**Background**

We supply robot arms to machine builders, who set them into enclosed cells for milling, trimming and deburring large castings. They want one finished unit: a six-axis floor-standing arm with its spindle, force measurement and supply lines already fitted. The bare tool flange must also suit other tools of their own.

**Goals**

- Carry 200 kg at the flange, tool included, with its centre up to 250 mm ahead of the flange and 100 mm off its axis, through two shifts a day.
- Reach at least 2.3 m from the turning axis to the wrist centre, and slew through at least 300°.
- Move the three large axes at 90°/s or more and the wrist axes at 130°/s or more.
- Drive cutters with 12 mm shanks at 15,000 rpm or more, with at least 6 kW.
- Measure cutting forces up to 500 N in any direction.
- Return to a position within 0.1 mm.
- With tool and supplies attached, bend the wrist 90° each way and turn the tool one full turn at any bend.
- Hold position when power fails, let staff free each axis singly, and remember positions for 18 months unpowered.

**Constraints**

- 300 units a year.
- Fixed base with its connectors within 900 x 1,300 mm; at most 1,700 kg with the tool.
- Floor: eight M24 anchors on an 800 mm circle, in pairs 15° apart about the diagonals.
- Tool flange to ISO 9409-1-160.
- The builder's cabinet holds the 480 V servo drives, a 400 V inverter for the spindle and the stop circuit, and gives 24 V at up to 4 A. Cooling water and compressed air come from the shop.
- Chips, iron dust and coolant splash must stay out of every space that holds gears, motors, electronics or cables.

# The design

**What the load does to the arm**

The payload weighs 1,962 N. With 200 mm from the bending axis to the flange, its centre stands 0.46 m from that axis. The wrist must therefore hold 0.90 kN m, or about 0.94 with its own weight. Two-shift duty means that such holding torques must lie within continuous ratings; peaks are for starting and stopping.

I set the links at 1,145 mm for the lower arm and 1,142.5 mm for the forearm, which lies 200 mm above the elbow. The shoulder stands 320 mm ahead of the turning axis. Leaning 85° forward, the wrist centre reaches 0.32 + 1.14 + 1.16 = 2.62 m.

**Keeping the shoulder from holding everything**

With the lower arm at 45° and the forearm stretched level, the payload gives 1,962 N x 2.40 m = 4.7 kN m and the arm itself about 4.4. Axis 2 has 32 N m x 203.5 x 0.9 = 5.9 kN m all day, and its reducer is rated at 7.0. Unaided it fails.

A counterweight on a 0.6 m lever would need about 1,150 kg to give the 6.8 kN m wanted at 85°, which breaks the mass limit. I use a spring balancer behind the shoulder. Its line of pull passes through the shoulder when the arm is upright, and leaning either way draws its rod out. It pulls 17 kN upright and 34 kN after 217 mm, so it takes off 4.1 kN m at 45° and 6.8 at 85°. Axis 2 is left with about 5.0 at 45°.

Three nested springs share the barrel. The outer one, of 24 mm wire, gives only 17 kN at full stroke; the others add about 10.5 and 6.5. Its nominal shear is 8 x 17,050 x 242 / (π x 24³) = 760 MPa, or about 870 with the wire's curvature, so the springs are shot-peened and preset. Each full lean swings it up from about half of that, and their fatigue life must be calculated before release.

**Six axes from three sizes of motor**

Each motor has a resolver and a spring brake. Five axes use bought cycloidal reducers with their own main bearings.

- Axis 1: 3.1 kN m rated, 7.85 peak. Stretched and loaded, the arm has about 3,200 kg m², so it reaches 110°/s in 0.8 s. The reducer's bearings carry about 13 kN m of overturning moment, which its maker must confirm.
- Axis 3: 1,962 N x 1.61 m plus about 1 kN m of its own weight makes 4.2 kN m, against 4.9.
- Axis 4: 0.94 kN m against 1.0.
- Axis 5: 0.94 kN m against 8 x 162 x 0.9 = 1.17.
- Axis 6: 1,962 N x 0.1 m = 0.20 kN m against 0.58.

Axis 4 must let the wrist's cables through its middle. A hollow reducer like axis 1's is 440 mm across and 79.5 kg, too much at the elbow. Two spur stages, 51.4 to 1, turn a hollow tube with an 84 mm bore instead. The tube runs in taper roller bearings 416 mm apart between centres. The price is backlash, so the lay shaft sits in eccentric cups that close the second mesh to 0.03 mm at its tightest place.

A steel pin under the frame ends axis 1's travel. Peak torque puts 7,850 / 0.285 = 27.5 kN on it, 96 mm below its seat: 222 MPa in a 49.5 mm stub of S355, which yields at about 335. At full speed the stretched arm brings ½ x 3,200 x 1.92² = 5.9 kJ; pin and dampers still have to be sized for such crashes. Polyurethane dampers end axes 2, 3 and 5; axes 4 and 6 rely on the controller.

**Iron where it must be stiff**

The base, frame, arms and wrist housings are sand castings in ductile iron. At 300 a year patterns pay off, and cores give closed, hollow sections with bosses and oil rooms in one piece. Weldments would need many plates, and stress relief before boring. The mass limit leaves room for iron. The castings mostly have 1.5° of draft, and 3 mm of stock on machined faces. The lower arm is a box 150 mm wide with 14 mm walls, open inside for the harness.

The gear and cable covers are cast in aluminium A356. Brackets are laser-cut and folded mild steel. Most spur gears are case-hardened 16MnCr5. Axis 4's two large wheels are 42CrMo4 with only their teeth hardened, by induction, so that they stay round.

**Spindle across the flange**

In line with the flange, a 482 mm spindle would put its cutter about 0.55 m from the force sensor. Then 500 N and the spindle's weight make about 360 N m, which leaves little in hand below the sensor's 400. Laid across, with its axis 161 mm from the flange, the same load makes about 200 N m.

The frameless motor gives 7.5 kW at 18,000 rpm, or 4 N m, through an ER32 collet. Its housing is sawn from an aluminium extrusion 140 mm square, with four water drillings beside the stator. Two preloaded bearings carry the nose, and the tail bearing floats on a wave spring as the shaft warms. Sealing air leaves at the nose.

**Two ways for the lines**

The motor harness runs mostly inside: up through axis 1, where 1 m of loose line winds and unwinds, then through the lower arm and the forearm tube. The tool's lines share the way through axis 1 but can't follow further, because motor 6 fills the middle of the hand. From the frame on they run outside in a conduit, 64 mm thick and then 48 mm from the elbow on. Its last 3,380 mm start at an anchor on the elbow, run back in a bight and then forward to the wrist, which draws the bight in. A sprung carriage follows for up to 280 mm and pushes it back.

Two boards sit behind a cover on the frame. One reads the resolvers; its battery keeps the turn counts. The other has six brake-release buttons. Six brakes at 0.5 A draw 3 A of the 4 A supplied.

**Building and servicing it**

The frame goes onto the base with reducer 1, and the base is anchored. Lower arm and balancer follow, then the elbow with its gears, the wrist built on a bench, the tool, the dress pack and the electrics. A press draws the balancer's rod while the eye shaft goes in. The closed balancer still holds nearly 17 kN between its rod eye and its piston nut, so neither may be unscrewed without a press. The end plate would catch the piston, so ten screws whose hexagons shear off keep that plate on. Motors 1 to 4 each come out by four screws and their plugs. Motor 5 leaves with its plate, once the gear cover and the idler gear are off, and motor 6 once its cap is off and the wrist is bent 90°. Both are unplugged under the cable cover. Each motor takes its brake along, so for all but motor 1 the tool comes off first, and axes 2 and 3 need lock bolts, whose size and seats have yet to be worked out.

**Check against the brief**

The lock bolts, the battery and the timer for the brakes, and the covers round the harness aren't in the model below yet; they, the open sums and the buyer's answers hold up its release.

- Payload: holding torque met by calculation at every axis but axis 4, which has only 6% in hand, on estimated weights and without the conduit's pull. Its second mesh carries 0.94 / 0.128 = 7.3 kN on teeth of module 2, 35 mm wide; their strength and life aren't shown, nor is the reducers' life at two shifts a day. Both need working out, and axis 4 a stronger motor and gears if it falls short. The overturning moments on the reducers' main bearings are still to be confirmed.
- Reach and slew: met, 2.62 m and 340°.
- Speeds: met, 110°/s for the large axes and at least 150°/s for the wrist, at which the windings induce at most 451 V of the drives' 480.
- Spindle: met, 7.5 kW and 18,000 rpm, with a 12 mm collet.
- Force measurement: met, about 200 of 400 N m.
- Repeatability: missed where the load on axis 4 reverses, otherwise to be tested. Play in axis 4 is about 0.12 / 87 / 7.53 + 0.03 / 128 = 0.42 mrad at the second mesh's tightest place, or 0.12 mm at a cutter 0.29 m off the axis. With the 0.2 mm of play that axis 5's gears have, axis 1's would leave about 0.2 / 123 / 35.6 = 0.046 mrad, or 0.12 mm at 2.62 m. They are cut with half that play, which leaves 0.06 mm, or 0.07 at the cutter, 3.08 m out. Axis 4 has no cheap cure: will the buyer accept 0.42 x 0.46 = 0.19 mm with the wrist bent down about 50°, and more where run-out opens the second mesh, still to be measured?
- Bend of 90° each way: met with axis 6 at zero. The tool meets the forearm at 124°, and the conduit's block does at 104° on its own side.
- Full tool turn at any bend: missed. It holds only within 60° of straight. At the corners of the wrist's travel the conduit also bends on about 50 mm, too tight for constant use. Only a hollow hand with the lines inside cures it: will the buyer accept a full turn within 60°, with the controller keeping the wrist out of those corners?
- Holding on power loss: brakes on all axes; their torque is to be tested. The loads above ask for 5,000 / 203.5 = 25 N m at motor 2, 22 at motor 3, 18 at motor 4 and 6 at motor 5, which the motors' order must specify.
- Single release: met, one button per axis. The buttons need 24 V, so for power cuts a battery comes with the arm and plugs into the base's signal socket in place of the cabinet's cable. Its 2 Ah feed one brake and the board, 0.6 A, for over 3 h. A gentle descent is missed: the buttons must pulse the brakes so that the arm sinks, not falls, and the timer's circuit and the length of its pulses have yet to be worked out.
- Position memory: met, 3.6 Ah / 0.2 mA = 18,000 h, about 24 months.
- Base: met, 754 x 1,094 mm with connectors.
- Mass: met. The budget is 1,365 kg; the pieces add up to about 9% more, still under 1,700.
- Volume: met by processes that suit 300 a year.
- Floor anchors and tool flange: met, eight M24 on 800 mm in pairs 15° apart, and eleven M12 with a dowel on 160 mm.
- Cabinet supply: met for drives, spindle, brakes and boards. That leaves 0.9 A at 24 V for the force sensor's amplifier and the air valve, which is to be tested.
- Dirt and splash: met for gears and boards by gaskets, O-rings and lip seals, but missed for the cables and the wrist's two motors. The forearm tube is open round the harness at its rear, so the wrist's cable space, which also holds motor 5 and opens to motor 6, is only sheltered. The harness's ways through base, frame and lower arm are open too. The lids of motors 1 to 4, the tube's oval cover and motor 6's cap would let splash creep under them, so each lies on a gasket; the sealing of the lids, and of the oval cover with its three screws, is to be tested. So is the sealing air that guards the spindle's motor. The tube needs a cap on the gear cover, sealed round the harness; the other ways need covers that close round it where it is clamped, so that its loops at the joints stay free. Their shapes and the harness's path through them have yet to be worked out.
- Cost: not costed.

design.py (build123d, millimetres) builds the pieces and their assembly, and ends with product, the parts list, where each made piece names the folder of its shop programs. Its other words: bodies: what moves as one, the first standing still; joins: how the copies of a body hold; joints: a tree, each at 0 in the pose drawn; stops: copies that meet at the end of a range; loops: pins that close a linkage; couples: gears, screws, belts and cables; springs: their two ends; order: each copy with the way it comes from, and how far; show: about six seconds of the product at work; stands: false if it is held, hung or bolted down; mounted: what a wall, door or bench holds; yearly: how many are made in a year; spec: the ratings, loads, sizes and flows of such a product; drives: what moves each axis; tools: tool points with their payload; harnesses: wires and cables with their ends, holds and runs, cut to length. Part 1 of 5:

FILE: design.py
"""Six-axis machining robot, 200 kg class, with force sensor, spindle and dress pack. It faces -x."""
import math
from collections import namedtuple
from contextlib import contextmanager
from functools import cache

from build123d import *


O, X, Y, Z = Vector(), Vector(1, 0, 0), Vector(0, 1, 0), Vector(0, 0, 1)


# ---------------------------------------------------------------- how sizes are written
# An outline is a list of circles (u, v, radius), anticlockwise, with a band drawn round them; a negative radius is a hollow.
# A profile is a list of corners (radius, height[, fillet]) that is revolved.

def polar(r, angle, u=0, v=0):
    return u + r * math.cos(math.radians(angle)), v + r * math.sin(math.radians(angle))


def rounded(*corners):
    """The outline of a polygon with corners (u, v[, radius])."""
    if sum(a[0] * b[1] - b[0] * a[1] for a, b in zip(corners, corners[1:] + corners[:1])) < 0:
        corners = corners[::-1]
    circles = []
    for before, corner, after in zip(corners[-1:] + corners[:-1], corners, corners[1:] + corners[:1]):
        tip, r = Vector(*corner[:2]), corner[2] if len(corner) > 2 else 0
        a, b = (Vector(*before[:2]) - tip).normalized(), (Vector(*after[:2]) - tip).normalized()
        sine = b.cross(a).Z
        centre = tip + (a + b) * (r / abs(sine)) if r else tip
        circles.append((centre.X, centre.Y, math.copysign(r, sine)))
    return circles


def oblong(u0, u1, v0, v1, r=0):
    return rounded((u0, v0, r), (u1, v0, r), (u1, v1, r), (u0, v1, r))


def symmetric(*half):
    """A polygon from its corners above the u axis."""
    return rounded(*half, *[(u, -v, *r) for u, v, *r in half[::-1] if v])


def octagon(width, bevel, r=0):
    a, b = width / 2, width / 2 - bevel
    return symmetric((a, b, r), (b, a, r), (-b, a, r), (-a, b, r))


def on(at, way=Z, along=None):
    """A place whose z points that way."""
    return Plane(Vector(at), along or (Y if abs(way.X) > 0.9 else X), way).location


def evenly(count, start=0):
    return [start + 360 * k / count for k in range(count)]


def ring(at, way, d, angles):
    """Points on a pitch circle."""
    return [(on(at, way) * Pos(*polar(d / 2, a))).position for a in angles]


def point(place, *at):
    return [round(v, 4) for v in (place * Pos(*at)).position]


def heading(place, way):
    return [round(v, 7) for v in (place * Pos(Vector(way).normalized())).position - place.position]


# ---------------------------------------------------------------- skeleton
SHOULDER_X, SHOULDER_Z = -320, 780
LOWER_ARM, ELBOW_RISE, FOREARM, FLANGE_REACH = 1145, 200, 1142.5, 200
POSE = {1: 0, 2: -53, 3: 67, 4: 0, 5: -14, 6: 0}  # the controller's angles, positive forward and down
RANGE = {1: (-170, 170), 2: (-65, 85), 3: (-180, 70), 4: (-300, 300), 5: (-130, 130), 6: (-360, 360)}
SPEED = {1: 110, 2: 110, 3: 110, 4: 190, 5: 150, 6: 210}

FLOOR = Location()
LOWER = Pos(SHOULDER_X, 0, SHOULDER_Z) * Rot(0, -POSE[2], 0)
UPPER = LOWER * Pos(0, 0, LOWER_ARM) * Rot(0, -POSE[3], 0)
TUBE = UPPER * on((0, 0, ELBOW_RISE), X)
WRIST = UPPER * Pos(-FOREARM, 0, ELBOW_RISE)
TILT = WRIST * Rot(0, -POSE[5], 0)

# ---------------------------------------------------------------- shop standards
Ring = namedtuple("Ring", "bore outside width")
DRAFT, STOCK, LEAD_IN = 1.5, 3, 0.8  # degrees on castings, their machining stock, chamfer of seats
PLAY, PRESS, SHRINK = 0.06, 0.04, 0.09  # on the diameter of spigots, of small shrink fits and of those over 100 mm
TIGHT, SNUG, LIGHT = 0.03, 0.015, 0.01  # bearing seats: large roller bearings (m5, N7), small turning rings (m5), and standing or fast rings (M6, k5)
O_RING, O_RING_GROOVE = 2.5, (2, 3.2)  # cord, and its groove's depth and width: squeezed 19%, filled 76%
GASKET, GASKET_FREE = 1, 1.2  # thickness as squeezed and as cut
PITCH = {3: 0.5, 4: 0.7, 5: 0.8, 6: 1, 8: 1.25, 10: 1.5, 12: 1.75, 16: 2, 20: 2.5, 24: 3}
CLEARANCE = {3: 3.4, 4: 4.5, 5: 5.5, 6: 6.6, 8: 9, 10: 11, 12: 13.5, 16: 17.5}
CAP_HEAD = {3: (5.5, 2.5), 4: (7, 3), 5: (8.5, 4), 6: (10, 5), 8: (13, 6), 10: (16, 8), 12: (18, 10), 16: (24, 14)}  # ISO 4762: head, key
FIXTURE_HOLE = 6.6  # through holes for the screws that hold a casting on the mill
SEAL_PLUG, BRIDGE_PLUG = 8, 10  # expanding plugs close drillings that would let oil or water by
PLUG_THREAD, PLUG_PITCH = 16, 1.5  # DIN 908 oil plugs
DOWEL, DOWEL_HOLE = Ring(0, 8, 20), 10.5
SUNK_HEAD = 2.24  # ISO 10642, in diameters

# ---------------------------------------------------------------- drives
Motor = namedtuple("Motor", "square corners length flange pilot circle screw shaft shaft_length box")
MAIN_MOTOR = Motor(170, 226, 325, 18, 130, 200, 12, 32, 58, 62)  # axes 2 and 3
MID_MOTOR = Motor(140, 186, 255, 14, 110, 145, 8, 24, 50, 55)  # axes 1 and 4
WRIST_MOTOR = Motor(110, 142, 170, 13, 80, 125, 8, 19, 40, 0)  # axes 5 and 6
MOTOR_SPIGOT, MOTOR_NOSE, LID = 6, 14, 4  # the lid is measured with its gasket
MOTOR_SOCKETS, SOCKET_KNEE = (20, 14), 8  # their diameters; the mid motor has swivelling angle sockets, with the mouth so much further out

# Cycloidal reducers: sizes along the axis count back from the output face
Reducer = namedtuple("Reducer", "outside pilot nose hub bore length seat flange stand_out case_circle hub_circle ratio")
REDUCER = {1: Reducer(440, 380, 376, 300, 138, 124, 110, 35, 12, 410, 244, 35.61),
           2: Reducer(410, 340, 350, 290, 56, 140, 55, 28, 15, 384, 236, 203.52),
           3: Reducer(325, 276, 276, 240, 56, 128, 67, 28, 18, 302, 200, 192.75),
           5: Reducer(221, 182, 182, 150, 32, 68, 62, 22, 8, 202, 112, 81),
           6: Reducer(186, 150, 148, 120, 32, 68, 60, 22, 24, 168, 76, 81)}
REDUCER_SPIGOT, INPUT_BEARING = 10, {1: (170, 8, 26), 5: (47, 6, 20)}  # the bearing of a free input gear: diameter, and depths from the back

# Spur gears, 20 degrees, with what each tooth is thinned by
Gear = namedtuple("Gear", "module teeth width thinned", defaults=[0.1])
TURN_PINION, CENTRE_GEAR = Gear(2, 27, 20, 0.05), Gear(2, 123, 16, 0.05)
# Axis 4 has no reducer behind its gears. Its meshes are cut with 0.12 and 0.14 of backlash, of which hardening takes up to 0.05;
# the eccentric cups then close the second to 0.03 at its tightest place
ROLL_PINION, ROLL_WHEEL = Gear(1.5, 17, 20, 0.05), Gear(1.5, 116, 18, 0.07)
LAY_PINION, TUBE_GEAR = Gear(2, 17, 37, 0.05), Gear(2, 128, 35, 0.09)
BEND_PINION, BEND_IDLER, BEND_WHEEL = Gear(2, 30, 20), Gear(2, 80, 18), Gear(2, 60, 18)


def centres(a, b):
    return a.module * (a.teeth + b.teeth) / 2


def tip(gear):
    return gear.module * (gear.teeth / 2 + 1)


# Bearings and lip seals
TUBE_FRONT_BEARING, TUBE_REAR_BEARING = Ring(140, 190, 32), Ring(120, 165, 29)  # 32928, 32924
LAY_BEARING, IDLER_BEARING, SUPPORT_BEARING = Ring(20, 47, 14), Ring(20, 47, 14), Ring(70, 110, 20)  # NJ204, 6204, 6014
EYE_BEARING, NOSE_BEARING, TAIL_BEARING = Ring(30, 62, 25), Ring(40, 68, 15), Ring(30, 55, 13)  # sealed 22206, 7008, 7006
PINION_BEARING = Ring(17, 40, 12)  # NU203
Circlip = namedtuple("Circlip", "thick back lug hole gap groove slot")
CIRCLIP = Circlip(1.75, 4.4, 6.4, 2.5, 7.3, 49.5, 1.85)  # DIN 472, 47 x 1.75: it keeps the idler on its bearing
CIRCLIP_Z, IDLER_HUB = IDLER_BEARING.width + 2, (60, 23)  # its groove, and the hub that backs it
SLEEVE_SEAL, TUBE_FRONT_SEAL, TUBE_REAR_SEAL, ROD_SEAL = Ring(115, 140, 12), Ring(170, 200, 15), Ring(105, 130, 12), Ring(50, 62, 7)
PIVOT_BUSH, ROD_BUSH = Ring(36, 40, 20), Ring(50, 55, 50)

# ---------------------------------------------------------------- base
BASE_HALF, BASE_SOLE, FOOT_TOP, DECK_UNDER, DECK_TOP = 377, 15, 52, 187, 215
BASE_DRUM = [(0, BASE_SOLE), (372, BASE_SOLE), (369, 120, 10), (322, 134, 22), (294, 185, 12), (231, 201, 16), (228, 246, 6), (213, 268, 4), (212, 276, 2),
             (196, 276, 2), (194, DECK_TOP + 5, 5), (147, DECK_TOP + 5), (145, DECK_TOP + STOCK), (96, DECK_TOP + STOCK), (90, DECK_TOP - 2), (0, DECK_TOP - 2)]
BASE_HOLLOW = [(0, -40), (348, -40), (351, BASE_SOLE), (348, 105, 12), (266, 122, 20), (240, DECK_UNDER - STOCK, 16), (0, DECK_UNDER - STOCK)]
FOOT = rounded((150, 150, 8), (BASE_HALF, 150, 16), (BASE_HALF, BASE_HALF, 36), (150, BASE_HALF, 16))
FOOT_SLOPE = [(0, 0), (560, 0), (560, FOOT_TOP), (446, FOOT_TOP, 20), (392, 117, 14), (0, 117)]
FOOT_POCKET, FOOT_PAD = oblong(346, 600, -128, 128, 44), oblong(360, 434, -90, 90, 36)
FLOOR_BOLTS = ring((0, 0, FOOT_TOP - 2), Z, 800, [a + b for a in evenly(4, 45) for b in (-7.5, 7.5)])  # eight M24
GUIDE_SLEEVES = ring((0, 0, FOOT_TOP), Z, 880, evenly(4, 45))
LIFTING_EYES = ring((0, 0, FOOT_TOP - 2), Z, 976, evenly(4, 45))
# The ribs of the crown are what stands between its flutes, whose walls lean and run into the shoulder on a radius
FLUTE_ANGLES, FLUTE_BLEND = [a for a in evenly(24) if 35 < a < 325 and a != 180], 9
FLUTE = [(206, symmetric((250, 21, 13), (350, 36, 13))), (137, symmetric((284, 21, 13), (350, 32, 13)))]
TUNNEL_END, TUNNEL_HALF, TUNNEL_TOP = 385, 166, 214
TUNNEL = symmetric((205, 96, 8), (270, 112, 30), (310, TUNNEL_HALF, 20), (TUNNEL_END, TUNNEL_HALF, 10))
TUNNEL_WAY = symmetric((150, 74, 20), (280, 92, 30), (322, 144, 20), (430, 144, 20))
STOP_LUG = rounded((215, 190, 3), (322, 190, 3), (314, 268, 8), (256, 268, 8), (250, 235, 6), (215, 235, 3))
ZERO_LUG = rounded((-250, 115, 3), (-368, 115, 3), (-352, 175, 20), (-322, 200, 10), (-318, 236, 8), (-262, 236, 8))
PLUG_FACE = 288
BASE_DRAIN, BASE_CAPS = (0, -PLUG_FACE, 160), [(*polar(PLUG_FACE, a), 165) for a in (210, 150)]  # the caps guard dry threads for accessories
DRAIN_WELL, DRAIN_DOWN = Vector(0, -80, DECK_TOP - 4), Vector(0, -100, DECK_TOP - 4)  # a well under reducer 1, and the hole down from it
DRAIN_RIB = oblong(-18, 18, -262, -86, 8)
SLEEVE_BORE, SLEEVE_FLANGE, SLEEVE_TOP = 104, 160, 386
BOX_REAR, BOX_HALF, BOX_SHEET = 627, 170, 4
PLATE_SHEET, PLATE_FRONT, PLATE_REAR, PLATE_LEFT, PLATE_RIGHT, PLATE_HIGH = 5, 335, 645, -275, 350, 243
PLATE_TOP = TUNNEL_TOP + BOX_SHEET + PLATE_SHEET
HOOD = on((0, 0, TUNNEL_TOP + BOX_SHEET), -Z)
PANEL = on((BOX_REAR, 0, 0), -X, Z)
DRESS_PLATE = on((0, 0, TUNNEL_TOP + BOX_SHEET), Z, -Y)
JUNCTION, JUNCTION_SIZE = Vector(527, 15, PLATE_TOP), (150, 230, 76)
SPINDLE_SOCKET, REGULATOR = Vector(362, 20, PLATE_TOP), Vector(PLATE_REAR, -235, 430)
POWER_SOCKET, SIGNAL_SOCKET = Vector(BOX_REAR, -45, 90), Vector(BOX_REAR, -115, 80)
Housing = namedtuple("Housing", "holes window high")
POWER_HOUSING, SPINDLE_HOUSING = Housing(130, 112, 28), Housing(83, 65, 100)  # heavy-duty bulkhead housings to EN 175301-801, sizes 24B and 10B
HOUSING_HOLES, HOUSING_WINDOW = 32, 35  # across, in all sizes
WATER_UNIONS, EARTH_STUD = [Vector(BOX_REAR, y, 70) for y in (70, 115)], Vector(BOX_REAR, -100, 165)
EARTH_NUT, EARTH_LUG = 5.2, 1
BRIDGE_X, BRIDGE_SHEET = 312, 6
BRIDGE_SCREWS = ring(Z * (BASE_SOLE - BRIDGE_SHEET), Z, 720, (-30, 30, 90, 180))  # the bridge spans the base's rim, and the harness's loop glides on it

# ---------------------------------------------------------------- frame
TURN_SEAT = DECK_TOP + REDUCER[1].seat
SKIRT_Z, GEAR_ROOM_Z, FRAME_FLOOR, FRAME_DECK, NOSE_UNDER = 283, 362, 380, 400, 352
FRAME_RING = [(0, SKIRT_Z), (250, SKIRT_Z, 3), (250, 328, 8), (232, 366), (0, 366)]
FRAME_UNDERSIDE = [(0, 240), (224, 240), (223, TURN_SEAT - STOCK), (187, TURN_SEAT - STOCK), (185, GEAR_ROOM_Z, 3), (62, GEAR_ROOM_Z), (62, 390), (0, 390)]
DECK = [(0, 0, 254), (-236, 186, 44), (-308, 112, 30), (-312, -70, 28), (0, 0, 254), (250, -100, 26)]
CHEEK_FACE, CHEEK_RADIUS, SHOULDER_MOTOR_Y, POCKET_FLOOR_Y, BOX_FACE = 140, 212, 20, 30, -240
CHEEK = [(SHOULDER_X, SHOULDER_Z, CHEEK_RADIUS), (-500, 400, -130), (-318, 380, 22), (-96, 372, 12)]
CHEEK_LEAN = Plane((SHOULDER_X, -62, SHOULDER_Z), z_dir=(0.06, 1, -0.22))
MOTOR_POCKET = rounded((SHOULDER_X - 180, SHOULDER_Z + 176, 178), (SHOULDER_X - 180, 735, 150), (-474, 648, 16), (-146, 648, 16), (SHOULDER_X + 178, 720, 150),
                       (SHOULDER_X + 178, SHOULDER_Z + 176, 178))
SHOULDER_PAD = oblong(SHOULDER_X - 91, SHOULDER_X + 91, SHOULDER_Z - 91, SHOULDER_Z + 91, 22)
LIGHTENING_POCKET = rounded((-466, 628, 10), (-352, 450, 12), (-352, 628, 14))
BUTTRESS = rounded((-526, 770, 10), (-534, 596, 14), (-410, 510, 10), (-410, 770, 10))
BOARD_BOX = rounded((-334, 390, 30), (-180, 364, 200), (98, 364, 20), (-58, 642, 30), (-326, 642, 44))
BOARD_BOX_ROOT = rounded((-338, 386, 30), (-180, 360, 200), (104, 360, 20), (-146, 905, 30), (-336, 645, 44))
FRONT_RIB = rounded((130, 385, 4), (236, 385, 4), (226, 420, 30), (150, 520, 60), (130, 572, 4))
BOARD_ROOM, BOARD_ROOM_BACK = rounded((-312, 404, 8), (-88, 404, 4), (-88, 622, 20), (-306, 622, 26)), -84
BOARD_WINDOW = rounded((-294, 428, 14), (-118, 428, 14), (-118, 606, 14), (-289, 606, 14))
BOARD_COVER = rounded((-317, 406, 14), (-96, 406, 14), (-96, 628, 18), (-310, 628, 32))
COVER_SCREWS = [(-305, 418), (-206, 417), (-107, 418), (-107, 517), (-108, 616), (-198, 617), (-293, 611), (-302, 517)]
CABLE_PORT, PORT_D = Vector(-73, -150, 565), 50
PORT_BUNDLE, PORT_SQUEEZE = 17, 4  # the port squeezes a split grommet shut round each of the six cables; its ways are drawn as one
CAVE = rounded((-310, -70, 14), (-74, -70, 6), (-74, -222, 10), (20, -222, 60), (120, -180, 10), (120, 70, 10), (-126, 70, 14), (-126, 170, 10),
               (-262, 170, 20), (-310, 100, 30))
CAVE_TOP, RIB_BACK = 556, [(540, oblong(-73, 150, -221, 0, 10)), (800, oblong(-73, 150, -90, 0, 10))]
FORK_PADS = [(-58, 412), (20, 412), (-62, 505)]
TURN_MOTOR_ANGLE, TURN_MOTOR_Z = -45, 402
TURN_MOTOR_XY = polar(centres(TURN_PINION, CENTRE_GEAR), TURN_MOTOR_ANGLE)
PINION_WELL = [(0, -45), (32, -45), (33, -11), (51, -11, 3), (52, 10), (0, 10)]
STOP_PIN_X, STOP_PIN_D, STOP_PIN_LENGTH, STOP_PIN_STUB = -285, 58, 108, (50, 80)  # the pin bears the drive's peak torque, and bends in a crash at 7 kN m
STOP_SOCKET, STOP_PIN_PLAY = Vector(STOP_PIN_X, 0, 458), 0.5  # top of the boss that holds its stub, loosely, so that a bent pin comes out
PIVOT_X, BALANCER_Y, PIVOT_Z, HORN_GAP, HORN_WALL = 360, 240, 630, 178, 40
HORN = [(PIVOT_X, PIVOT_Z, 70), (94, 392, 15), (60, 305, 15), (160, 305, 15)]
HORN_LEFT, HORN_RIGHT = BALANCER_Y - HORN_GAP - HORN_WALL, BALANCER_Y + HORN_GAP + HORN_WALL
CRADLE_OUTSIDE = rounded((215, 270), (300, 388, 60), (HORN_RIGHT + 6, 492), (HORN_RIGHT + 6, 270))
CRADLE_INSIDE = rounded((HORN_LEFT + HORN_WALL, 720), (HORN_LEFT + HORN_WALL, 378), (235, 378, 30), (HORN_RIGHT - HORN_WALL, 510, 70), (HORN_RIGHT - HORN_WALL, 720))
SHOULDER_PLUGS = ring((SHOULDER_X, POCKET_FLOOR_Y - 6, SHOULDER_Z), -Y, 270, (85, 160))
TURN_PLUGS = ring((0, 0, FRAME_FLOOR), Z, 250, (45, 95))
DAMPER_ANGLES, DAMPER_LEDGE = (82, -130), rounded((60, 200, 4), (134, 200, 4), (134, 217, 4), (176, 217, 4), (176, 274, 8), (116, 274, 20))
SHOULDER_DAMPERS = [Pos(SHOULDER_X, 152, SHOULDER_Z) * Rot(0, a, 0) * on((0, 0, 246), X * -math.copysign(1, a), Z) for a in DAMPER_ANGLES]
VAULT, VAULT_TOP, VAULT_BACK = oblong(-335, -122, -66, 100, 14), 632, 100
FRAME_CAP, SHOULDER_DRAIN = (-22, -254, 304), (-352, -124, 618)
SHOULDER_DRAIN_WAY = 186  # drilled to the bottom of reducer 2's oil room
DAMPER, LEDGE_THICK = (56, 48, 36), 48  # the ledges bear the drive's peak torque

# ---------------------------------------------------------------- lower arm
ARM_IN, ARM_PARTING, ARM_BEVEL, ARM_OUT, ARM_WALL, BEVEL_WIDTH = 185, 235, 282, 335, 14, 58
HUB_SEAT, HUB_FLOOR, LOWER_POCKET, UPPER_POCKET = 195, 225, 142, 124
ARM_OUTLINE = [(0, 0, 168), (506, 290, -400), (0, LOWER_ARM, 154), (-28, 150, 188)]
ARM_ROOM = rounded((-260, -20), (260, 130), (260, LOWER_ARM - 40), (-260, LOWER_ARM - 40))
ARM_TAPER = rounded((150, -200), (236, -200), (ARM_OUT + 1, 170, 500), (ARM_OUT + 1, 1010, 400), (240, 1330), (150, 1330))
ARM_WINDOWS, ARM_WINDOW = [(-18, 528), (0, 750)], (70, 94)
ARM_HUBS = {2: (0, LOWER_POCKET), 3: (LOWER_ARM, UPPER_POCKET)}
JACKING_HOLES = [p for z, _ in ARM_HUBS.values() for p in ring((0, HUB_FLOOR + 2, z), Y, 80, evenly(4))]  # M8
ARM_BOSSES = [(-92, 445), (62, 445), (-92, 590), (68, 590), (-172, 176)]
ARM_PANEL, ARM_PANEL_HIGH = rounded((-156, 290, 24), (90, 290, 24), (90, 610, 30), (56, 684, 20), (-60, 684, 20), (-128, 604, 40), (-156, 490, 60)), 2
OUTER_HOLES = [(-70, 635), (-95, 248), (-95, 272)]
OUTER_BOSSES = [[(*p, 19) for p in spots] for spots in (OUTER_HOLES[:1], OUTER_HOLES[1:])]
STOP_LUGS = (3, -31)  # degrees from the arm's line
ELBOW_STOP_HALF, ELBOW_STOP_Y, ELBOW_STOP_RADIUS, ELBOW_DAMPER = 24, 156, 200, (56, 48, 62)
ELBOW_STOP = oblong(-ELBOW_STOP_HALF, ELBOW_STOP_HALF, LOWER_ARM - ELBOW_STOP_RADIUS - 36, LOWER_ARM - ELBOW_STOP_RADIUS + 28, 4)
ELBOW_DAMPERS = [Pos(out * ELBOW_STOP_HALF, ARM_IN + 5, LOWER_ARM - ELBOW_STOP_RADIUS) * Rot(0, 0, -out * DRAFT) * on(Y * (ELBOW_STOP_Y - ARM_IN - 5), X * out, Z) for out in (-1, 1)]
CLIP_POSTS, CLIP_POST_TOP = [(24, 62), (24, LOWER_ARM - 50)], 262
EAR_RADIUS, EAR_HALF, EAR_SLOT = 205, 50, 28
EAR_ANGLE = math.degrees(math.atan2(PIVOT_Z - SHOULDER_Z, PIVOT_X - SHOULDER_X))
EAR_X, EAR_Z = polar(EAR_RADIUS, EAR_ANGLE)
EAR = [(EAR_X, EAR_Z, 44), (118, 30, 30), (96, -76, 30)]
ARM_PAD = on((-194, ARM_PARTING, 630), -X, Z)

# ---------------------------------------------------------------- balancer, along its own z from the pivot to the eye
EYE = Vector(point(LOWER, EAR_X, BALANCER_Y, EAR_Z))
PIVOT = Vector(PIVOT_X, BALANCER_Y, PIVOT_Z)
BALANCER = on(PIVOT, (EYE - PIVOT).normalized(), Y)
EYE_Z = (EYE - PIVOT).length
DRAWN_OUT = EYE_Z - (math.hypot(PIVOT_X - SHOULDER_X, PIVOT_Z - SHOULDER_Z) - EAR_RADIUS)
BARREL_REAR, SPRING_SEAT, BARREL_NOSE, BARREL_BOSS, END_PLATE = -138, 345, 385, 173, 12
BARREL = [(0, BARREL_REAR), (150, BARREL_REAR), (150, 350, 30), (76, 368, 10), (72, BARREL_NOSE + STOCK), (0, BARREL_NOSE + STOCK)]
BARREL_CORE = [(0, -220), (138, -220), (138, 325, 6), (134, SPRING_SEAT - 12), (96, SPRING_SEAT - 12), (95, SPRING_SEAT), (35, SPRING_SEAT), (35, 450), (0, 450)]
BARREL_FLANGE = rounded(*[(*polar(184, a), 56) for a in evenly(10)])
BARREL_LUG = rounded((140, 75, 3), (178, 100, 16), (178, 135, 16), (140, 160, 3))
GUIDE_D, GUIDE_LENGTH, GUIDE_FLANGE = 76, 110, (132, 12)
ROD_D, ROD_LENGTH, ROD_THREAD, ROD_TAIL, EYE_NECK, EYE_OUTSIDE, EYE_WIDTH = 50, 507, (30, 2, 34), 30, 90, 46, 44
ROD_FLATS, ROD_FLAT = 46, oblong(-24, 24, 40, 72, 9)  # for a spanner, where the rod never enters its guide
EYE_SHANK, EYE_BLEND = 26, 20  # half its width, and the radius on which it runs into the ring
PISTON_D, PISTON_WIDTH, PISTON_BOSS, PISTON_LEDGE, STROKE = 270, 26, 10, 14, 218
PISTON_Z = EYE_Z - EYE_NECK - ROD_LENGTH
Spring = namedtuple("Spring", "wire outside coils free fitted")
# Nested springs of alternate hand with closed and ground ends: 17 kN with the arm upright, 34 kN at full stroke
OUTER_SPRING = Spring(24, 266, 6.5, 700, SPRING_SEAT - 12 + PISTON_LEDGE - PISTON_Z)
INNER_SPRING = Spring(18, 186, 9.5, 670, SPRING_SEAT - PISTON_Z)
CORE_SPRING = Spring(14, 140, 12.5, 630, SPRING_SEAT - PISTON_BOSS - PISTON_Z)
PIVOT_SEAT, PIVOT_CAP, PIVOT_CIRCLE = 50, (104, 6), 80  # four sunk screws and two jacking threads in each pin's head

# ---------------------------------------------------------------- arm housing and tube
HOUSING_FRONT, CASE_FRONT, CASE_FLOOR, CASE_RIM, CASE_REAR = -165, 262, 298, 378, 410
HOUSING_SECTION, HOUSING_WALL = oblong(-120, 120, 92, 330, 92), 12
HOUSING_COLLAR = [(0, HOUSING_FRONT - STOCK), (116, HOUSING_FRONT - STOCK), (118, -150, 4), (134, -146, 8), (134, -112, 10), (100, -92), (0, -92)]
HOUSING_CORE = [(0, -230), (88, -230), (88, -105, 6), (80, -90, 6), (76, CASE_FLOOR + 15), (0, CASE_FLOOR + 15)]
ELBOW_FACE, ELBOW_MOTOR_Y, ELBOW_RADIUS = HUB_SEAT - REDUCER[3].seat, 32, 166
ELBOW_DRUM = [(0, ELBOW_MOTOR_Y + 6), (142, ELBOW_MOTOR_Y + 6, 16), (ELBOW_RADIUS - 2, 75, 30), (ELBOW_RADIUS, ELBOW_FACE + STOCK), (0, ELBOW_FACE + STOCK)]
ELBOW_GUSSET = rounded((-100, -95, 10), (-100, 150, 10), (-136, 150, 10), (-196, 35, 14))
ELBOW_EYE = Vector(88, 56, -160)
ELBOW_LUG = [(ELBOW_EYE.X, ELBOW_EYE.Z, 27), (100, -90, 35), (45, -120, 30)]
FLANK_Y, FLANK_FRONT = -121, -45  # the flat left side, with two threads for accessories
FLANK, FLANK_HOLES = oblong(FLANK_Y, -20, 168, 326, 16), [(-15, FLANK_Y, z) for z in (272, 302)]
COLLAR_LUG = oblong(-16, 16, ELBOW_RISE - 146, ELBOW_RISE - 110, 6)
# Two noses on the housing meet the lower arm's dampers just past the ends of the range
OVERRUN, NOSE_FACE, NOSE_TIP = 1.5, ELBOW_STOP_HALF + ELBOW_DAMPER[2] - 1, ARM_IN - 7
NOSE_THICK, NOSE_NECK = 40, 54  # one nose overhangs the elbow's drum on a neck, which bears the drive's peak torque
STOP_NOSES = [(out, Rot(0, limit - out * OVERRUN, 0)) for out, limit in zip((1, -1), RANGE[3])]
ELBOW_PLUGS = ring((0, ELBOW_MOTOR_Y + 2, 0), -Y, 236, (-68, 0))
ROLL_MOTOR_Y = -193
ROLL_MOTOR_SEAT = oblong(ROLL_MOTOR_Y - 72, ROLL_MOTOR_Y + 70.5, ELBOW_RISE - 72, ELBOW_RISE + 72, 41)
LAY_REACH, PINION_REACH = centres(LAY_PINION, TUBE_GEAR), centres(ROLL_PINION, ROLL_WHEEL)
LAY_ANGLE = 180 - math.degrees(math.acos((LAY_REACH ** 2 + ROLL_MOTOR_Y ** 2 - PINION_REACH ** 2) / (2 * LAY_REACH * -ROLL_MOTOR_Y)))
LAY_Y, LAY_Z = polar(LAY_REACH, LAY_ANGLE, 0, ELBOW_RISE)
CASE_CORNER = (-205, 312)
GEAR_CASE, CASE_WALL = [(0, ELBOW_RISE, 153), (LAY_Y, LAY_Z, 112), (*CASE_CORNER, 66), (ROLL_MOTOR_Y, ELBOW_RISE, 96)], 20
CASE_RELIEF = 2.5  # the core stands so far into that wall, so that its drafted skin clears the wheels by 3 mm
# Toward the front the case runs into the housing, and goes on as a hump over the motor
CASE_ROWS = [(CASE_RIM + STOCK, GEAR_CASE), (320, [(y, z, r - 1) for y, z, r in GEAR_CASE]),
             (CASE_FRONT, [(0, ELBOW_RISE, 142), (-123, 278, 106), (-201, 314, 63), (-184, ELBOW_RISE, 88)]),
             (203, [(0, 212, 112), (-116, 304, 79), (-180, 326, 53), (-130, 226, 58)])]
CASE_BLEND, HUMP_ROOM = 22, [(217, rounded((-40, 250, 12), (-75, 335, 20), (-100, 366, 24), (-200, 362, 34), (-198, 292, 10), (-100, 292, 12))),
                             (280, rounded((-40, 250, 12), (-20, 340, 20), (-110, 371, 24), (-248, 362, 46), (-252, 292, 10), (-100, 292, 12)))]
ROLL_MOTOR_BAY = oblong(-340, ROLL_MOTOR_Y + 71, 60, ELBOW_RISE + 78, 18)
CASE_SCREWS = [polar(r - CASE_WALL / 2, a, y, z) for (y, z, r), angles in zip(GEAR_CASE, ((-106, -62, -18, 26, 70), [86], (105, 165), (195, 253))) for a in angles]
CASE_DOWELS = [polar(r - CASE_WALL / 2, a, y, z) for (y, z, r), a in zip(GEAR_CASE[::2], (-40, 135))]  # they locate the bearings in the cover
# The lay shaft runs in two eccentric cups. Both are screwed down at the same hole; each hole further takes 0.03 of backlash from the tube gear
CUP_D, CUP_FLANGE, CUP_THROW, CUP_CIRCLE, CUP_HOLES = 62, (86, 3), 0.15, 76, 24
CUP_Y, CUP_Z = polar(CUP_THROW, LAY_ANGLE - 90, LAY_Y, LAY_Z)
CASE_PLUGS = [(CASE_REAR, -215, 315), (CASE_REAR, -45, 103)]
SADDLES, SADDLE_HALF, SADDLE_TOP, SADDLE_SCREW = (-15, 170), 60, 382, 369
TUBE_FACE, TUBE_D, TUBE_BORE, TUBE_FLANGE, TUBE_SPIGOT, TUBE_END = -568, 176, 84, (222, 18), (160, 6), CASE_REAR + 4
FRONT_BEARING_X = HOUSING_FRONT + TUBE_FRONT_SEAL.width + 2
# The tube gear is shrunk on, which holds 2900 N m, and its nut clamps it to a shoulder; two keys back that up. The shim alone sets the taper bearings.
TUBE_GEAR_SEAT, TUBE_NUT, TUBE_KEY = 115, Ring(110, 145, 19), (32, 11, 28)  # KM22 nut, DIN 6885-3 keys
TUBE_SHIM = Ring(TUBE_REAR_BEARING.bore + 0.2, 133, 2)
GEAR_X = CASE_FLOOR + TUBE_SHIM.width
KEY_X, KEYWAY_CORNER, KEY_FLOOR, KEYWAY_TOP = GEAR_X + 3, 6.5, TUBE_GEAR_SEAT / 2 - 7.6, TUBE_GEAR_SEAT / 2 + 3.7
NUT_X = GEAR_X + TUBE_GEAR.width
WHEEL_X = NUT_X + TUBE_NUT.width + 2
ROLL_NECK, LAY_SEAT, LAY_SHRINK = (21, CASE_FRONT + MID_MOTOR.shaft_length + 9, WHEEL_X - 1), 26, 0.055
LAY_NECK, WHEEL_HUB = 28.8, 32  # the neck lies under the pinion's roots, so that the hob runs out
OVAL = symmetric((-402, 46, 40), (-268, 46, 40), (-218, 0, 14))
OVAL_WINDOW, OVAL_FACE, OVAL_SHEET = oblong(-374, -262, -30, 30, 26), 93, 3
OVAL_SCREWS = [(-388, 13), (-388, -13), (-238, 0)]
TUBE_BOSS = oblong(-500, -450, -14, 14, 13)

# ---------------------------------------------------------------- wrist
WRIST_REAR, FORK_GAP, CABLE_FACE, GEAR_FACE, GEAR_FLOOR, WRIST_WALL = FOREARM + TUBE_FACE, 104, -135, 172, 160, 9
# x, left, right, half height, radius left, radius right
WRIST_ROWS = [(125, -126, 156, 114, 26, 40), (240, -126, 156, 116, 28, 52), (335, -126, 160, 116, 30, 78), (420, -126, 146, 114, 46, 100),
              (490, -124, 122, 112, 78, 108), (540, -114, 112, 111, 106, 110), (WRIST_REAR - 12, -111, 111, 111, 110, 110)]
THROAT_TIP, THROAT_MOUTH, GEAR_GAP = Vector(136, 0, 1), Vector(295, 0, 190), 108
THROAT = symmetric((-170, THROAT_MOUTH.Z), (THROAT_MOUTH.X, THROAT_MOUTH.Z), (THROAT_TIP.X, THROAT_TIP.Z))
THROAT_SLOPE = (THROAT_MOUTH - THROAT_TIP).normalized()
WRIST_DAMPER = (110, 36, 6)  # the tilt housing meets one just past each end of its range
WRIST_DAMPERS = [Rot(a, 0, 0) * on(THROAT_TIP + THROAT_SLOPE * 24, THROAT_SLOPE.cross(Y), Y) for a in evenly(2)]
CABLE_CHEEK = symmetric((-92, 92, 90), (130, 120, 500), (345, 120, 500), (528, 80, 46))
CABLE_COVER_CROWN, CABLE_COVER_FACE = symmetric((-66, 66, 62), (130, 72, 500), (345, 72, 500), (505, 62, 36)), -182
CABLE_COVER_SCREWS = [(x, s * z) for x, z in ((-56, 70), (130, 108), (340, 107), (497, 72)) for s in (1, -1)]
COVER_MOUNTS = [Vector(182, CABLE_COVER_FACE, z) for z in (-38, 38)]
WRIST_WINDOW = oblong(215, 470, -58, 58, 30)
INLINE_PLUGS = [(250, CABLE_FACE - rise, z) for rise, z in ((5, -64), (4, 64))]
BEND_IDLER_X = centres(BEND_WHEEL, BEND_IDLER)
BEND_MOTOR_X = BEND_IDLER_X + centres(BEND_IDLER, BEND_PINION)
GEAR_CHEEK, GEAR_COVER_FACE, GEAR_PLANE, CHEEK_RIM = [(0, 0, 142), (BEND_MOTOR_X, 0, 112)], 222, 184, 20
GEAR_COVER_SCREWS = [polar(132, a) for a in (90, 150, 210, 270)] + [(138, 116), (138, -116)] + [polar(102, a, BEND_MOTOR_X) for a in (-70, 0, 70)]
BEND_PLATE = [(BEND_MOTOR_X, 0, 87), (142, 50, 18), (142, -50, 18)]
BEND_DOWELS, BEND_DOWEL_DEEP = [Vector(BEND_IDLER_X, GEAR_FLOOR, z) for z in (-30, 30)], 13  # they hold the idler's distance from the wheel
BEND_BOSS = 25  # the wall under the plate's screws, whose holes end blind to keep the oil from the cables
TILT_HALF, TILT_FRONT, TILT_REAR, BEND_OUTPUT_Y, CAP_END = 103, -105, 84, 100, 106
TILT_BARREL = [(0, TILT_FRONT - STOCK), (95, TILT_FRONT - STOCK), (95, -70, 20), (90, -50, 20), (92, TILT_REAR + STOCK), (0, TILT_REAR + STOCK)]
TILT_BORE, SLEEVE_WAY, BEND_STUB, TILT_LEFT = 145, 44, 22, -98
BEND_KEY, BEND_KEY_SPAN, BEND_KEY_FLOOR, BEND_KEYWAY_TOP = 6, (1.9, 17.9), BEND_STUB / 2 - 3.5, BEND_STUB / 2 + 2.8  # DIN 6885-1
BEND_WASHER, BEND_NIP = Ring(8.4, 28, 2), 0.5  # the stub ends short of the wheel's face, so that the screw clamps the wheel
TWIST_OUTPUT_X = TILT_FRONT - REDUCER[6].seat
TWIST_BACK = 12  # the motor plate of reducer 6
FLANGE_D, FLANGE_CIRCLE, FLANGE_RECESS, FLANGE_DOWEL, FLANGE_LENGTH = 200, 160, (100, 8), 12, 56  # ISO 9409-1-160-11-M12

# ---------------------------------------------------------------- sensor and spindle
ADAPTER, SENSOR_D, SENSOR_LENGTH, SENSOR_PILOT, SPINDLE_PLATE = 20, 180, 56, (60, 4), 15
SENSOR_X = -FLANGE_REACH - ADAPTER
PLATE_X = SENSOR_X - SENSOR_LENGTH
SPINDLE_SQUARE, SPINDLE_BEVEL, SPINDLE_FOOT, SPINDLE_HEAD, SPINDLE_TOP = 140, 16, -68, 176, 246
SPINDLE = TILT * Pos(PLATE_X - SPINDLE_PLATE - SPINDLE_SQUARE / 2, 0, 0)
NOSE_D, NOSE_FLANGE, NOSE_END, GUARD_D, GUARD_END = 106, -108, -188, 122, -236
GUARD_ROOM, GUARD_FLOOR, SHAFT_COLLAR, SPINDLE_SPIGOT = 96, -200, 47, 5  # the guard stands still round the collet nut
STATOR, ROTOR, STATOR_Z = Ring(62, 106, 150), Ring(36, 61, 150), -30
STATOR_SEAT = STATOR.outside - SHRINK  # the aluminium housing keeps its grip to 90 C
CAP_SPIGOT = STATOR_SEAT - 0.02  # it centres the tail bearing
STATOR_DIMPLE = Vector(STATOR.outside / 2 - 2.5, 0, 25)  # a set screw stands in it
TAIL_Z, TAIL_SPRING = SPINDLE_HEAD + 2, Ring(48, 54.5, 3)
NOSE_BEARINGS, SPINDLE_NUT = (NOSE_END + 8, SPINDLE_FOOT - 25), Ring(40, 58, 9)  # KM8
BEARING_SPACER = Ring(NOSE_BEARING.bore + 0.03, 48, NOSE_BEARINGS[1] - NOSE_BEARINGS[0] - NOSE_BEARING.width)  # ground to the distance of the nose's shoulders
SHAFT_RELIEF = (NOSE_BEARING.bore - 1, NOSE_BEARINGS[0] + NOSE_BEARING.width + 6, NOSE_BEARINGS[1] - 6)
COLLET_THREAD, COLLET_MOUTH, COLLET_TAPER, COLLET_SEAT, SHAFT_END = (40, 1.5), 32, 2 * math.tan(math.radians(8)), 34, -220  # DIN 6499 ER32
COLLET_CONE = (33 - 10 * math.tan(math.radians(30)), -13, -8, 33)  # from the shaft's end
WATER_PORTS, AIR_PORT = [Vector(-60, y, SPINDLE_TOP) for y in (-30, 30)], Vector(-38, 0, SPINDLE_TOP)
WATER_WAY, WATER_DEPTH, WATER_CROSS_Z, WATER_SEAL = 10, 136, -50, (11, 2, 1.5)  # drillings beside the stator; O-ring and its recess
WATER_DRILLINGS, WATER_BRIDGE_Z = [(out * p.X, p.Y) for out in (1, -1) for p in WATER_PORTS], 216  # a loop in front and one behind, joined in the cap
WATER_CROSSINGS = [Vector(x + math.copysign(1, x), 56, WATER_CROSS_Z) for x, y in WATER_DRILLINGS if y > 0]  # they start on spot faces in the bevels
PLATE_DOWELS, SPINDLE_DOWELS, SENSOR_DOWEL = [(-60, 0), (60, 0)], [(0, -30), (0, 80)], (-60, 0)
AIR_WAY, AIR_WAY_X = 5, 43  # sealing air leaves through the nose and blows over the collet nut
LOCK_BAR, LOCK_Z = 12, -135  # a bar through nose and shaft holds it while the collet nut is turned
TERMINAL_BOX, TERMINAL_SEAM, LEAD_PORT_Z = (40, 84, 10, 200), 136, 152

# ---------------------------------------------------------------- dress pack
CONDUIT_D, UPPER_CONDUIT_D = 64, 48  # from the elbow on the conduit is a size smaller, so that it bears winding round the forearm
CLAMP_RISE, CUFF_RISE, STAR_RISE, RING_RISE, CLAMP_EARS, RING_EARS, CLAMP_FOOT = 52, 67, 79, 64, 56, 72, 12
SLIDE_RING = [(61, -22, 7), (61, 22, 7), (50, 22, 3), (41, 0, 38), (50, -22, 3)]
TRUMPET = [(23, 0), (36, 0), (36, 60, 30), (64, 86, 5), (55, 98, 5), (23, 64, 80)]
ARCH_LEAN, SADDLE_LEAN, RING_LEAN, CUFF_LEAN = Vector(1, 0, 0.55), Vector(1, -0.45, -0.7), Vector(1, 0.3, -0.1), Vector(1, -0.6, 0.45)
RAIL_Z, RAIL_SHEET, FOOT_SHEET, RAIL_ROD_Z, RAIL_ROD_Y, RAIL_ROD_D, BLOCK_TOP = 425, 3, 4, 470, 28, 16, 537
FRONT_BLOCK_X, CARRIAGE_X, BLOCK, CARRIAGE_TRAVEL = -408, 40, 20, 280
CARRIAGE_TAIL, TAIL_TOP = 40, RAIL_ROD_Z + 15  # a low tail lengthens the guide, so that the pull on the ring can't cock the carriage
REAR_BLOCK_X = CARRIAGE_X + CARRIAGE_TAIL + BLOCK * 1.5
RETURN_SPRING = Spring(2.5, 28, 46, 490, CARRIAGE_X - FRONT_BLOCK_X - BLOCK * 1.5)
# The conduit's fixed end hangs from a bracket on the far side of the retractor, ahead of where the lower arm swings
ANCHOR, ANCHOR_TILT, ANCHOR_SHEET, ANCHOR_HALF, ANCHOR_WING = Vector(-190, 146, 364), 28, 6, 26, 61
ANCHOR_SCREW = polar(ANCHOR_WING - 18, 90 + ANCHOR_TILT, ANCHOR.X, ANCHOR.Z)
# Two half straps, thin enough to pass between the wrist's cheeks, draw a block onto the tool flange. Its tube carries the clamps beside the cable cover.
STRAP_X, STRAP_TURN, STRAP_WIDTH, STRAP_SHEET, STRAP_SLIT, STRAP_FLAT = -168, 6, 28, 3, 3, 6
STRAP_EAR, STRAP_SCREW, STRAP_TAB, TAB_SCREW = (16, -126), -118, 115, 107  # the ear's width and end; heights
BLOCK_HALF, BLOCK_LENGTH = 40, 38
STRAP_BLOCK = rounded((-BLOCK_HALF, 94), (BLOCK_HALF, 94), (BLOCK_HALF, 178, 12), (-BLOCK_HALF, 178, 12))
CARRIER, CARRIER_Z, CARRIER_SEAT = Ring(15, 25, 360), 132, 25.4
HEAD_LENGTH, HEAD_UNDER, HEAD_TOP, CUFF_X, STAR_X, CUFF_TURN, STAR_ASIDE = 132, 137, 161, 54, -28, -12, -26
HEAD_Y = BLOCK_HALF - CARRIER.width + HEAD_LENGTH / 2  # far enough out to pass the gear cover as axis 6 turns
CLAMP_HEAD = rounded((-27, CARRIER_Z - 27, 20), (27, CARRIER_Z - 27, 20), (27, HEAD_UNDER, 10.5), (CUFF_X + 18, HEAD_UNDER, 4), (CUFF_X + 18, HEAD_TOP, 2),
                     (STAR_X - 18, HEAD_TOP, 2), (STAR_X - 18, HEAD_UNDER, 4), (-27, HEAD_UNDER, 10.5))

# ---------------------------------------------------------------- boards, behind the frame's cover
COVER_SHEET, BOARD_THICK = 3, 1.6
COVER_Y = BOX_FACE - GASKET
BUTTON_X, BUTTON_Z, BUTTON_PITCH = -160, 490, 18
BRAKE_BOARD, BRAKE_BOARD_POSTS, BRAKE_STANDOFF = (60, 118), [(x, y) for x in (-22, 22) for y in (-54, 0, 54)], 11
MEASURING_BOARD, MEASURING_BOARD_POSTS, MEASURING_STANDOFF = (150, 100), [(x, y) for x in (-69, 0, 69) for y in (-44, 44)], 8
BRAKE_BOARD_AT = on((BUTTON_X, COVER_Y + BRAKE_STANDOFF + BOARD_THICK, BUTTON_Z), -Y)
MEASURING_BOARD_AT = on((-208, BOARD_ROOM_BACK - MEASURING_STANDOFF, 530), -Y)
BATTERY_AT = on((-230, BOARD_ROOM_BACK, 448), -Y)
BUS_SOCKET, BRAKE_OHMS = Vector(-156, COVER_Y - COVER_SHEET, 586), 48
CONTROL_NETS = ["RELEASE", "BRAKE0V", "RELEASE", "BRAKE0V", "+24V", "GND", "BUSA", "BUSB"]
BUTTON_NETS = ["+24V", *[f"RELEASE{k}" for k in POSE], "BRAKE0V"]
BUTTON_GUARD, GUARD_SHEET = oblong(BUTTON_X - 16, BUTTON_X + 16, BUTTON_Z - 72, BUTTON_Z + 72, 14), 4
RATING_PLATE, RATING_SHEET = oblong(-294, -228, 430, 472, 3), 1

# ---------------------------------------------------------------- where the units stand
MOTOR = {1: MID_MOTOR, 2: MAIN_MOTOR, 3: MAIN_MOTOR, 4: MID_MOTOR, 5: WRIST_MOTOR, 6: WRIST_MOTOR}
MOTOR_AT = {1: on((*TURN_MOTOR_XY, TURN_MOTOR_Z), -Z, Vector(polar(1, 205))), 2: on((SHOULDER_X, SHOULDER_MOTOR_Y, SHOULDER_Z), Y),
            3: UPPER * on((0, ELBOW_MOTOR_Y, 0), Y, -X), 4: UPPER * on((CASE_FRONT, ROLL_MOTOR_Y, ELBOW_RISE), X, -Z),
            5: WRIST * on((BEND_MOTOR_X, GEAR_FLOOR, 0), Y), 6: TILT * on((TWIST_OUTPUT_X + REDUCER[6].length + TWIST_BACK, 0, 0), -X, -Y)}
CASE_AT = {1: on((0, 0, DECK_TOP), -Z), 2: on((SHOULDER_X, HUB_SEAT, SHOULDER_Z), Y), 3: UPPER * on((0, HUB_SEAT, 0), Y),
           5: WRIST * on((0, BEND_OUTPUT_Y, 0), -Y), 6: TILT * on((TWIST_OUTPUT_X, 0, 0), -X)}
HUB_AT = {**CASE_AT, 2: LOWER * on((0, HUB_SEAT, 0), Y), 3: LOWER * on((0, HUB_SEAT, LOWER_ARM), Y), 5: TILT * on((0, BEND_OUTPUT_Y, 0), -Y)}
BEND_SEAT = BEND_OUTPUT_Y + REDUCER[5].seat - REDUCER[5].flange
CASE_SEAL = {k: (REDUCER[k].pilot, -REDUCER[k].seat - REDUCER_SPIGOT / 2) for k in (1, 2, 3)} | {5: (REDUCER[5].nose, REDUCER[5].flange - REDUCER[5].seat + 5)}  # diameter, level
SLEEVE_GROOVE_Z = DECK_UNDER + 10


def feedback_nets(axis):
    """The four twisted pairs of a motor's signal cable."""
    return ["EXC+", "EXC-", f"SIN{axis}+", f"SIN{axis}-", f"COS{axis}+", f"COS{axis}-", f"BRAKE{axis}", "BRAKE0V"]


def meshing(a, turn, b, toward):
    """How gear b is turned to mesh with a, which is turned by turn and sees b at the angle toward."""
    return toward + 180 + ((toward - turn) * a.teeth + 180) / b.teeth


CENTRE_GEAR_Z = DECK_TOP + REDUCER[1].length + 3
TURN_PINION_AT = Pos(*TURN_MOTOR_XY, CENTRE_GEAR_Z - 2) * Rot(0, 0, meshing(CENTRE_GEAR, 0, TURN_PINION, TURN_MOTOR_ANGLE))
LAY_TURN = meshing(TUBE_GEAR, 0, LAY_PINION, LAY_ANGLE)
LAY = UPPER * on((0, LAY_Y, LAY_Z), X) * Rot(0, 0, LAY_TURN)
LAY_REAR_X, LAY_FLOAT = CASE_RIM + GASKET + 2, 0.5  # the lay shaft floats between the ribs of its bearings, however far the gasket gives
LAY_SHOULDER_X = LAY_REAR_X - LAY_FLOAT
CUPS = [UPPER * on((x, CUP_Y, CUP_Z), way, Vector(0, *polar(1, LAY_ANGLE + 90))) for x, way in ((CASE_FLOOR, X), (LAY_REAR_X, -X))]
ROLL_PINION_AT = UPPER * on((0, ROLL_MOTOR_Y, ELBOW_RISE), X) * Rot(0, 0, meshing(ROLL_WHEEL, LAY_TURN, ROLL_PINION, math.degrees(math.atan2(ELBOW_RISE - LAY_Z, ROLL_MOTOR_Y - LAY_Y))))
IDLER_TURN = meshing(BEND_WHEEL, 0, BEND_IDLER, 0)
BEND_WHEEL_AT = WRIST * on((0, GEAR_PLANE, 0), Y)
IDLER_AT = BEND_WHEEL_AT * Pos(BEND_IDLER_X, 0, 0) * Rot(0, 0, IDLER_TURN)
BEND_PINION_AT = BEND_WHEEL_AT * Pos(BEND_MOTOR_X, 0, 0) * Rot(0, 0, meshing(BEND_IDLER, IDLER_TURN, BEND_PINION, 0))
SUPPORT_AT, SUPPORT_LENGTH = TILT * on((0, TILT_LEFT + 4, 0), -Y), 41
FLANGE_AT = TILT * on((-FLANGE_REACH, 0, 0), -X)
SENSOR_AT = FLANGE_AT * Pos(0, 0, ADAPTER)
SENSOR_SOCKET = Vector(SENSOR_X - SENSOR_LENGTH / 2, -SENSOR_D / 2 - 8, 62)
OVAL_AT = on((-OVAL_FACE, 0, 0), -X, Z)

PIVOT_PINS = [on((PIVOT_X, HORN_LEFT, PIVOT_Z), -Y), on((PIVOT_X, HORN_RIGHT, PIVOT_Z), Y)]
EYE_SHAFT_AT = LOWER * on((EAR_X, BALANCER_Y, EAR_Z), Y)
ROD_AT = BALANCER * Pos(0, 0, PISTON_Z)
RAIL_AT, RAIL_FOOT_AT = UPPER * Pos(0, 0, RAIL_Z), UPPER * on((0, 0, RAIL_Z), -Z)
ANCHOR_AT = UPPER * Pos(ANCHOR) * Rot(0, -ANCHOR_TILT, 0)
RAIL_RODS = [UPPER * on((FRONT_BLOCK_X + BLOCK / 2, y, RAIL_ROD_Z), X) for y in (-RAIL_ROD_Y, RAIL_ROD_Y)]
STRAP_AT = TILT * Pos(STRAP_X, 0, 0) * Rot(STRAP_TURN, 0, 0)
CHEEK_HOLES = ring(Y * CABLE_FACE, Y, 140, evenly(4, 45)), ring(Y * (BEND_SEAT + STOCK), Y, 211, (150, 180, 210))  # for the fixture
WRIST_PLUGS = [(x, GEAR_COVER_FACE, z) for x, z in ((40, 70), (200, -52))]
HOUSING_CLIP = Vector(-70, 0, 336)
HORN_SHEET, BRACKET_SHEET, BRACKET_REACH, SHOULDER_REACH = 6, 6, 52, 168
HORN_TOP, HORN_SHELF, HORN_SPAN = 805, 160, (345, 470)
HORN_PLATE_AT = on((0, HORN_RIGHT + HORN_SHELF, HORN_TOP), -Z)
HORN_PLATE = rounded(*[(x, 2 * HORN_SHEET) for x in HORN_SPAN], *[(x, HORN_TOP - z, r) for x, z, r in (
    (HORN_SPAN[1], 745, 20), (306, 688, 30), (288, 612, 30), (332, 556, 10), (264, 495, 10), (225, 495, 10), (225, 650, 30))])
RISER_BRACKET = on((-96, 25, FRAME_FLOOR), Z, -X)
RISER_ARM = rounded((-22, 2 * BRACKET_SHEET), (22, 2 * BRACKET_SHEET), (22, 120, 6), (-78, 120, 6), (-78, 96, 6), (-22, 50, 10))
SHOULDER_BRACKET = Pos(-200, 190, FRAME_DECK)
ELBOW_BRACKET = UPPER * on((CASE_REAR, -150, 130), X, Z)

# Each joint has a reamed seat on either side. The two stand in line when the controller's angle is 0, and a two-pin gauge
# then enters both, to set the turn counts
ZERO_SEAT, SHOULDER_MARK, ROLL_MARK = (6, 6), Vector(polar(1, 202)).rotate(Axis.X, 90), (Y + Z).normalized()
ZERO_SEATS = {"base": [((0, 229, 228), Y)],
              "frame": [((0, 250, 300), Y), (Vector(SHOULDER_X, 132, SHOULDER_Z) + SHOULDER_MARK * 210, SHOULDER_MARK)],
              "lower arm": [(Y * 210 + SHOULDER_MARK * 166.5, SHOULDER_MARK), ((152.5, 210, LOWER_ARM), X)],
              "upper arm": [((165.5, 112, 0), X), (Vector(-130, 0, ELBOW_RISE) + ROLL_MARK * 134, ROLL_MARK)],
              "tube": [((*polar(105, 45), -176), Vector(polar(1, 45)))],
              "wrist": [((0, 125, 143.5), Z)],
              "tilt": [((0, 88, 81), Z), ((-92, 95, 0), Y)],
              "tool": [((FLANGE_D / 2, 0, -15), X)]}

# Conduit clamps and cable clips stand on z = 0 and lead along x
CLAMPS = {"frame": [on((-70, 25, 715), X, Z), on((420, HORN_RIGHT + 90, HORN_TOP), Z, Vector(-1, 0.7, 0))],
          "lower arm": [LOWER * on((-32, ARM_OUT, z), Y, Z) * Rot(0, 0, turn) for z, turn in ((430, 0), (930, 15))],
          "upper arm": [ANCHOR_AT * on(O, -Z), UPPER * on((FRONT_BLOCK_X, 0, BLOCK_TOP), Z, -X)],
          "carriage": [UPPER * on((CARRIAGE_X, 0, BLOCK_TOP), Z, -X)],
          "tool": [STRAP_AT * on((x, HEAD_Y, HEAD_TOP), Z, -X) * Rot(0, 0, turn) for x, turn in ((CUFF_X, CUFF_TURN), (STAR_X, 0))]}
CLIP, CLIP_TAB = {"Trunk clip": 38, "Big clip": 26, "Small clip": 16, "Cheek clip": 5}, 3
CLIPS = {"base": [on((BRIDGE_X, -29, BASE_SOLE))],
         "riser": [RISER_BRACKET * on((-67, BRACKET_REACH - BRACKET_SHEET, 108), -Y, Z)], "shoulder": [SHOULDER_BRACKET * on((20, SHOULDER_REACH - BRACKET_SHEET, 110), -Y, Vector(-0.4, 0, 1))],
         "arm": [LOWER * on((x, CLIP_POST_TOP, z), Y, -Z) for x, z in CLIP_POSTS], "housing": [UPPER * on(HOUSING_CLIP, Z, Y)],
         "elbow": [ELBOW_BRACKET * on((-60, BRACKET_REACH, 24), Y, Z)], "wrist": [WRIST * on((440, 12, -18), -Y)], "cheek": [WRIST * on((165, CABLE_FACE, -18), -Y)]}

# ---------------------------------------------------------------- screws: spots under the heads, the way they come out, thread, length, grip
Screws = namedtuple("Screws", "body place spots way m length grip kind", defaults=["Screw"])
TRIPLETS = [a + b for a in evenly(6) for b in (-14, 0, 14)]


def grid(xs, ys, zs):
    return [(x, y, z) for x in xs for y in ys for z in zs]


def socket_screws(place, housing):
    return Screws("base", place, grid((-HOUSING_HOLES / 2, HOUSING_HOLES / 2), (-housing.holes / 2, housing.holes / 2), [4]), Z, 4, 8, 4)


def case_screws(body, axis, count, m, length):
    r = REDUCER[axis]
    return Screws(body, CASE_AT[axis], ring((0, 0, r.flange - r.seat), Z, r.case_circle, evenly(count, 180 / count)), Z, m, length, r.flange)


def motor_screws(body, axis, length):
    m = MOTOR[axis]
    return Screws(body, MOTOR_AT[axis], ring((0, 0, -m.flange), Z, m.circle, evenly(4, 45)), -Z, m.screw, length, m.flange)


def lid_screws(body, axis):
    m = MOTOR[axis]
    a, b = m.square / 2 - 7, m.square / 2 - 36
    return Screws(body, MOTOR_AT[axis], [(x, y, -m.length - LID) for x, y in ((-a, b), (-a, -b), (b / 2, a), (b / 2, -a), (a + MOTOR_NOSE, 0))], -Z, 5, 12, LID)


def clamp_screws(body, places, length=25, ears=CLAMP_EARS):
    return Screws(body, FLOOR, [point(at, 0, y, CLAMP_FOOT) for at in places for y in (-ears, ears)], Vector(heading(places[0], Z)), 8, length, CLAMP_FOOT)


def clip_screws(body, name, length=12):
    return Screws(body, FLOOR, [point(at, 0, 0, CLIP_TAB) for at in CLIPS[name]], Vector(heading(CLIPS[name][0], Z)), 6, length, CLIP_TAB)


# All are set with locking compound, as are the rod eye and the nuts, and all but the shear-off ones are class 12.9; neither shows in the pieces' names
SCREWS = {
    "hub 1": Screws("base", FLOOR, ring((0, 0, DECK_UNDER), Z, REDUCER[1].hub_circle, TRIPLETS), -Z, 16, 55, DECK_TOP - DECK_UNDER),
    "sleeve": Screws("base", FLOOR, ring((0, 0, DECK_UNDER - 6), Z, 140, evenly(4, 45)), -Z, 6, 16, 6),
    "bridge": Screws("base", FLOOR, BRIDGE_SCREWS, -Z, 6, 16, BRIDGE_SHEET),
    "base clip": clip_screws("base", "base", 10),
    "dress plate": Screws("base", FLOOR, grid((348, 368), (-135, 135), [PLATE_TOP]), Z, 8, 25, PLATE_TOP - TUNNEL_TOP),
    "panel left": Screws("base", FLOOR, grid([490], [-BOX_HALF - BOX_SHEET], (40, 180)), -Y, 4, 8, BOX_SHEET),
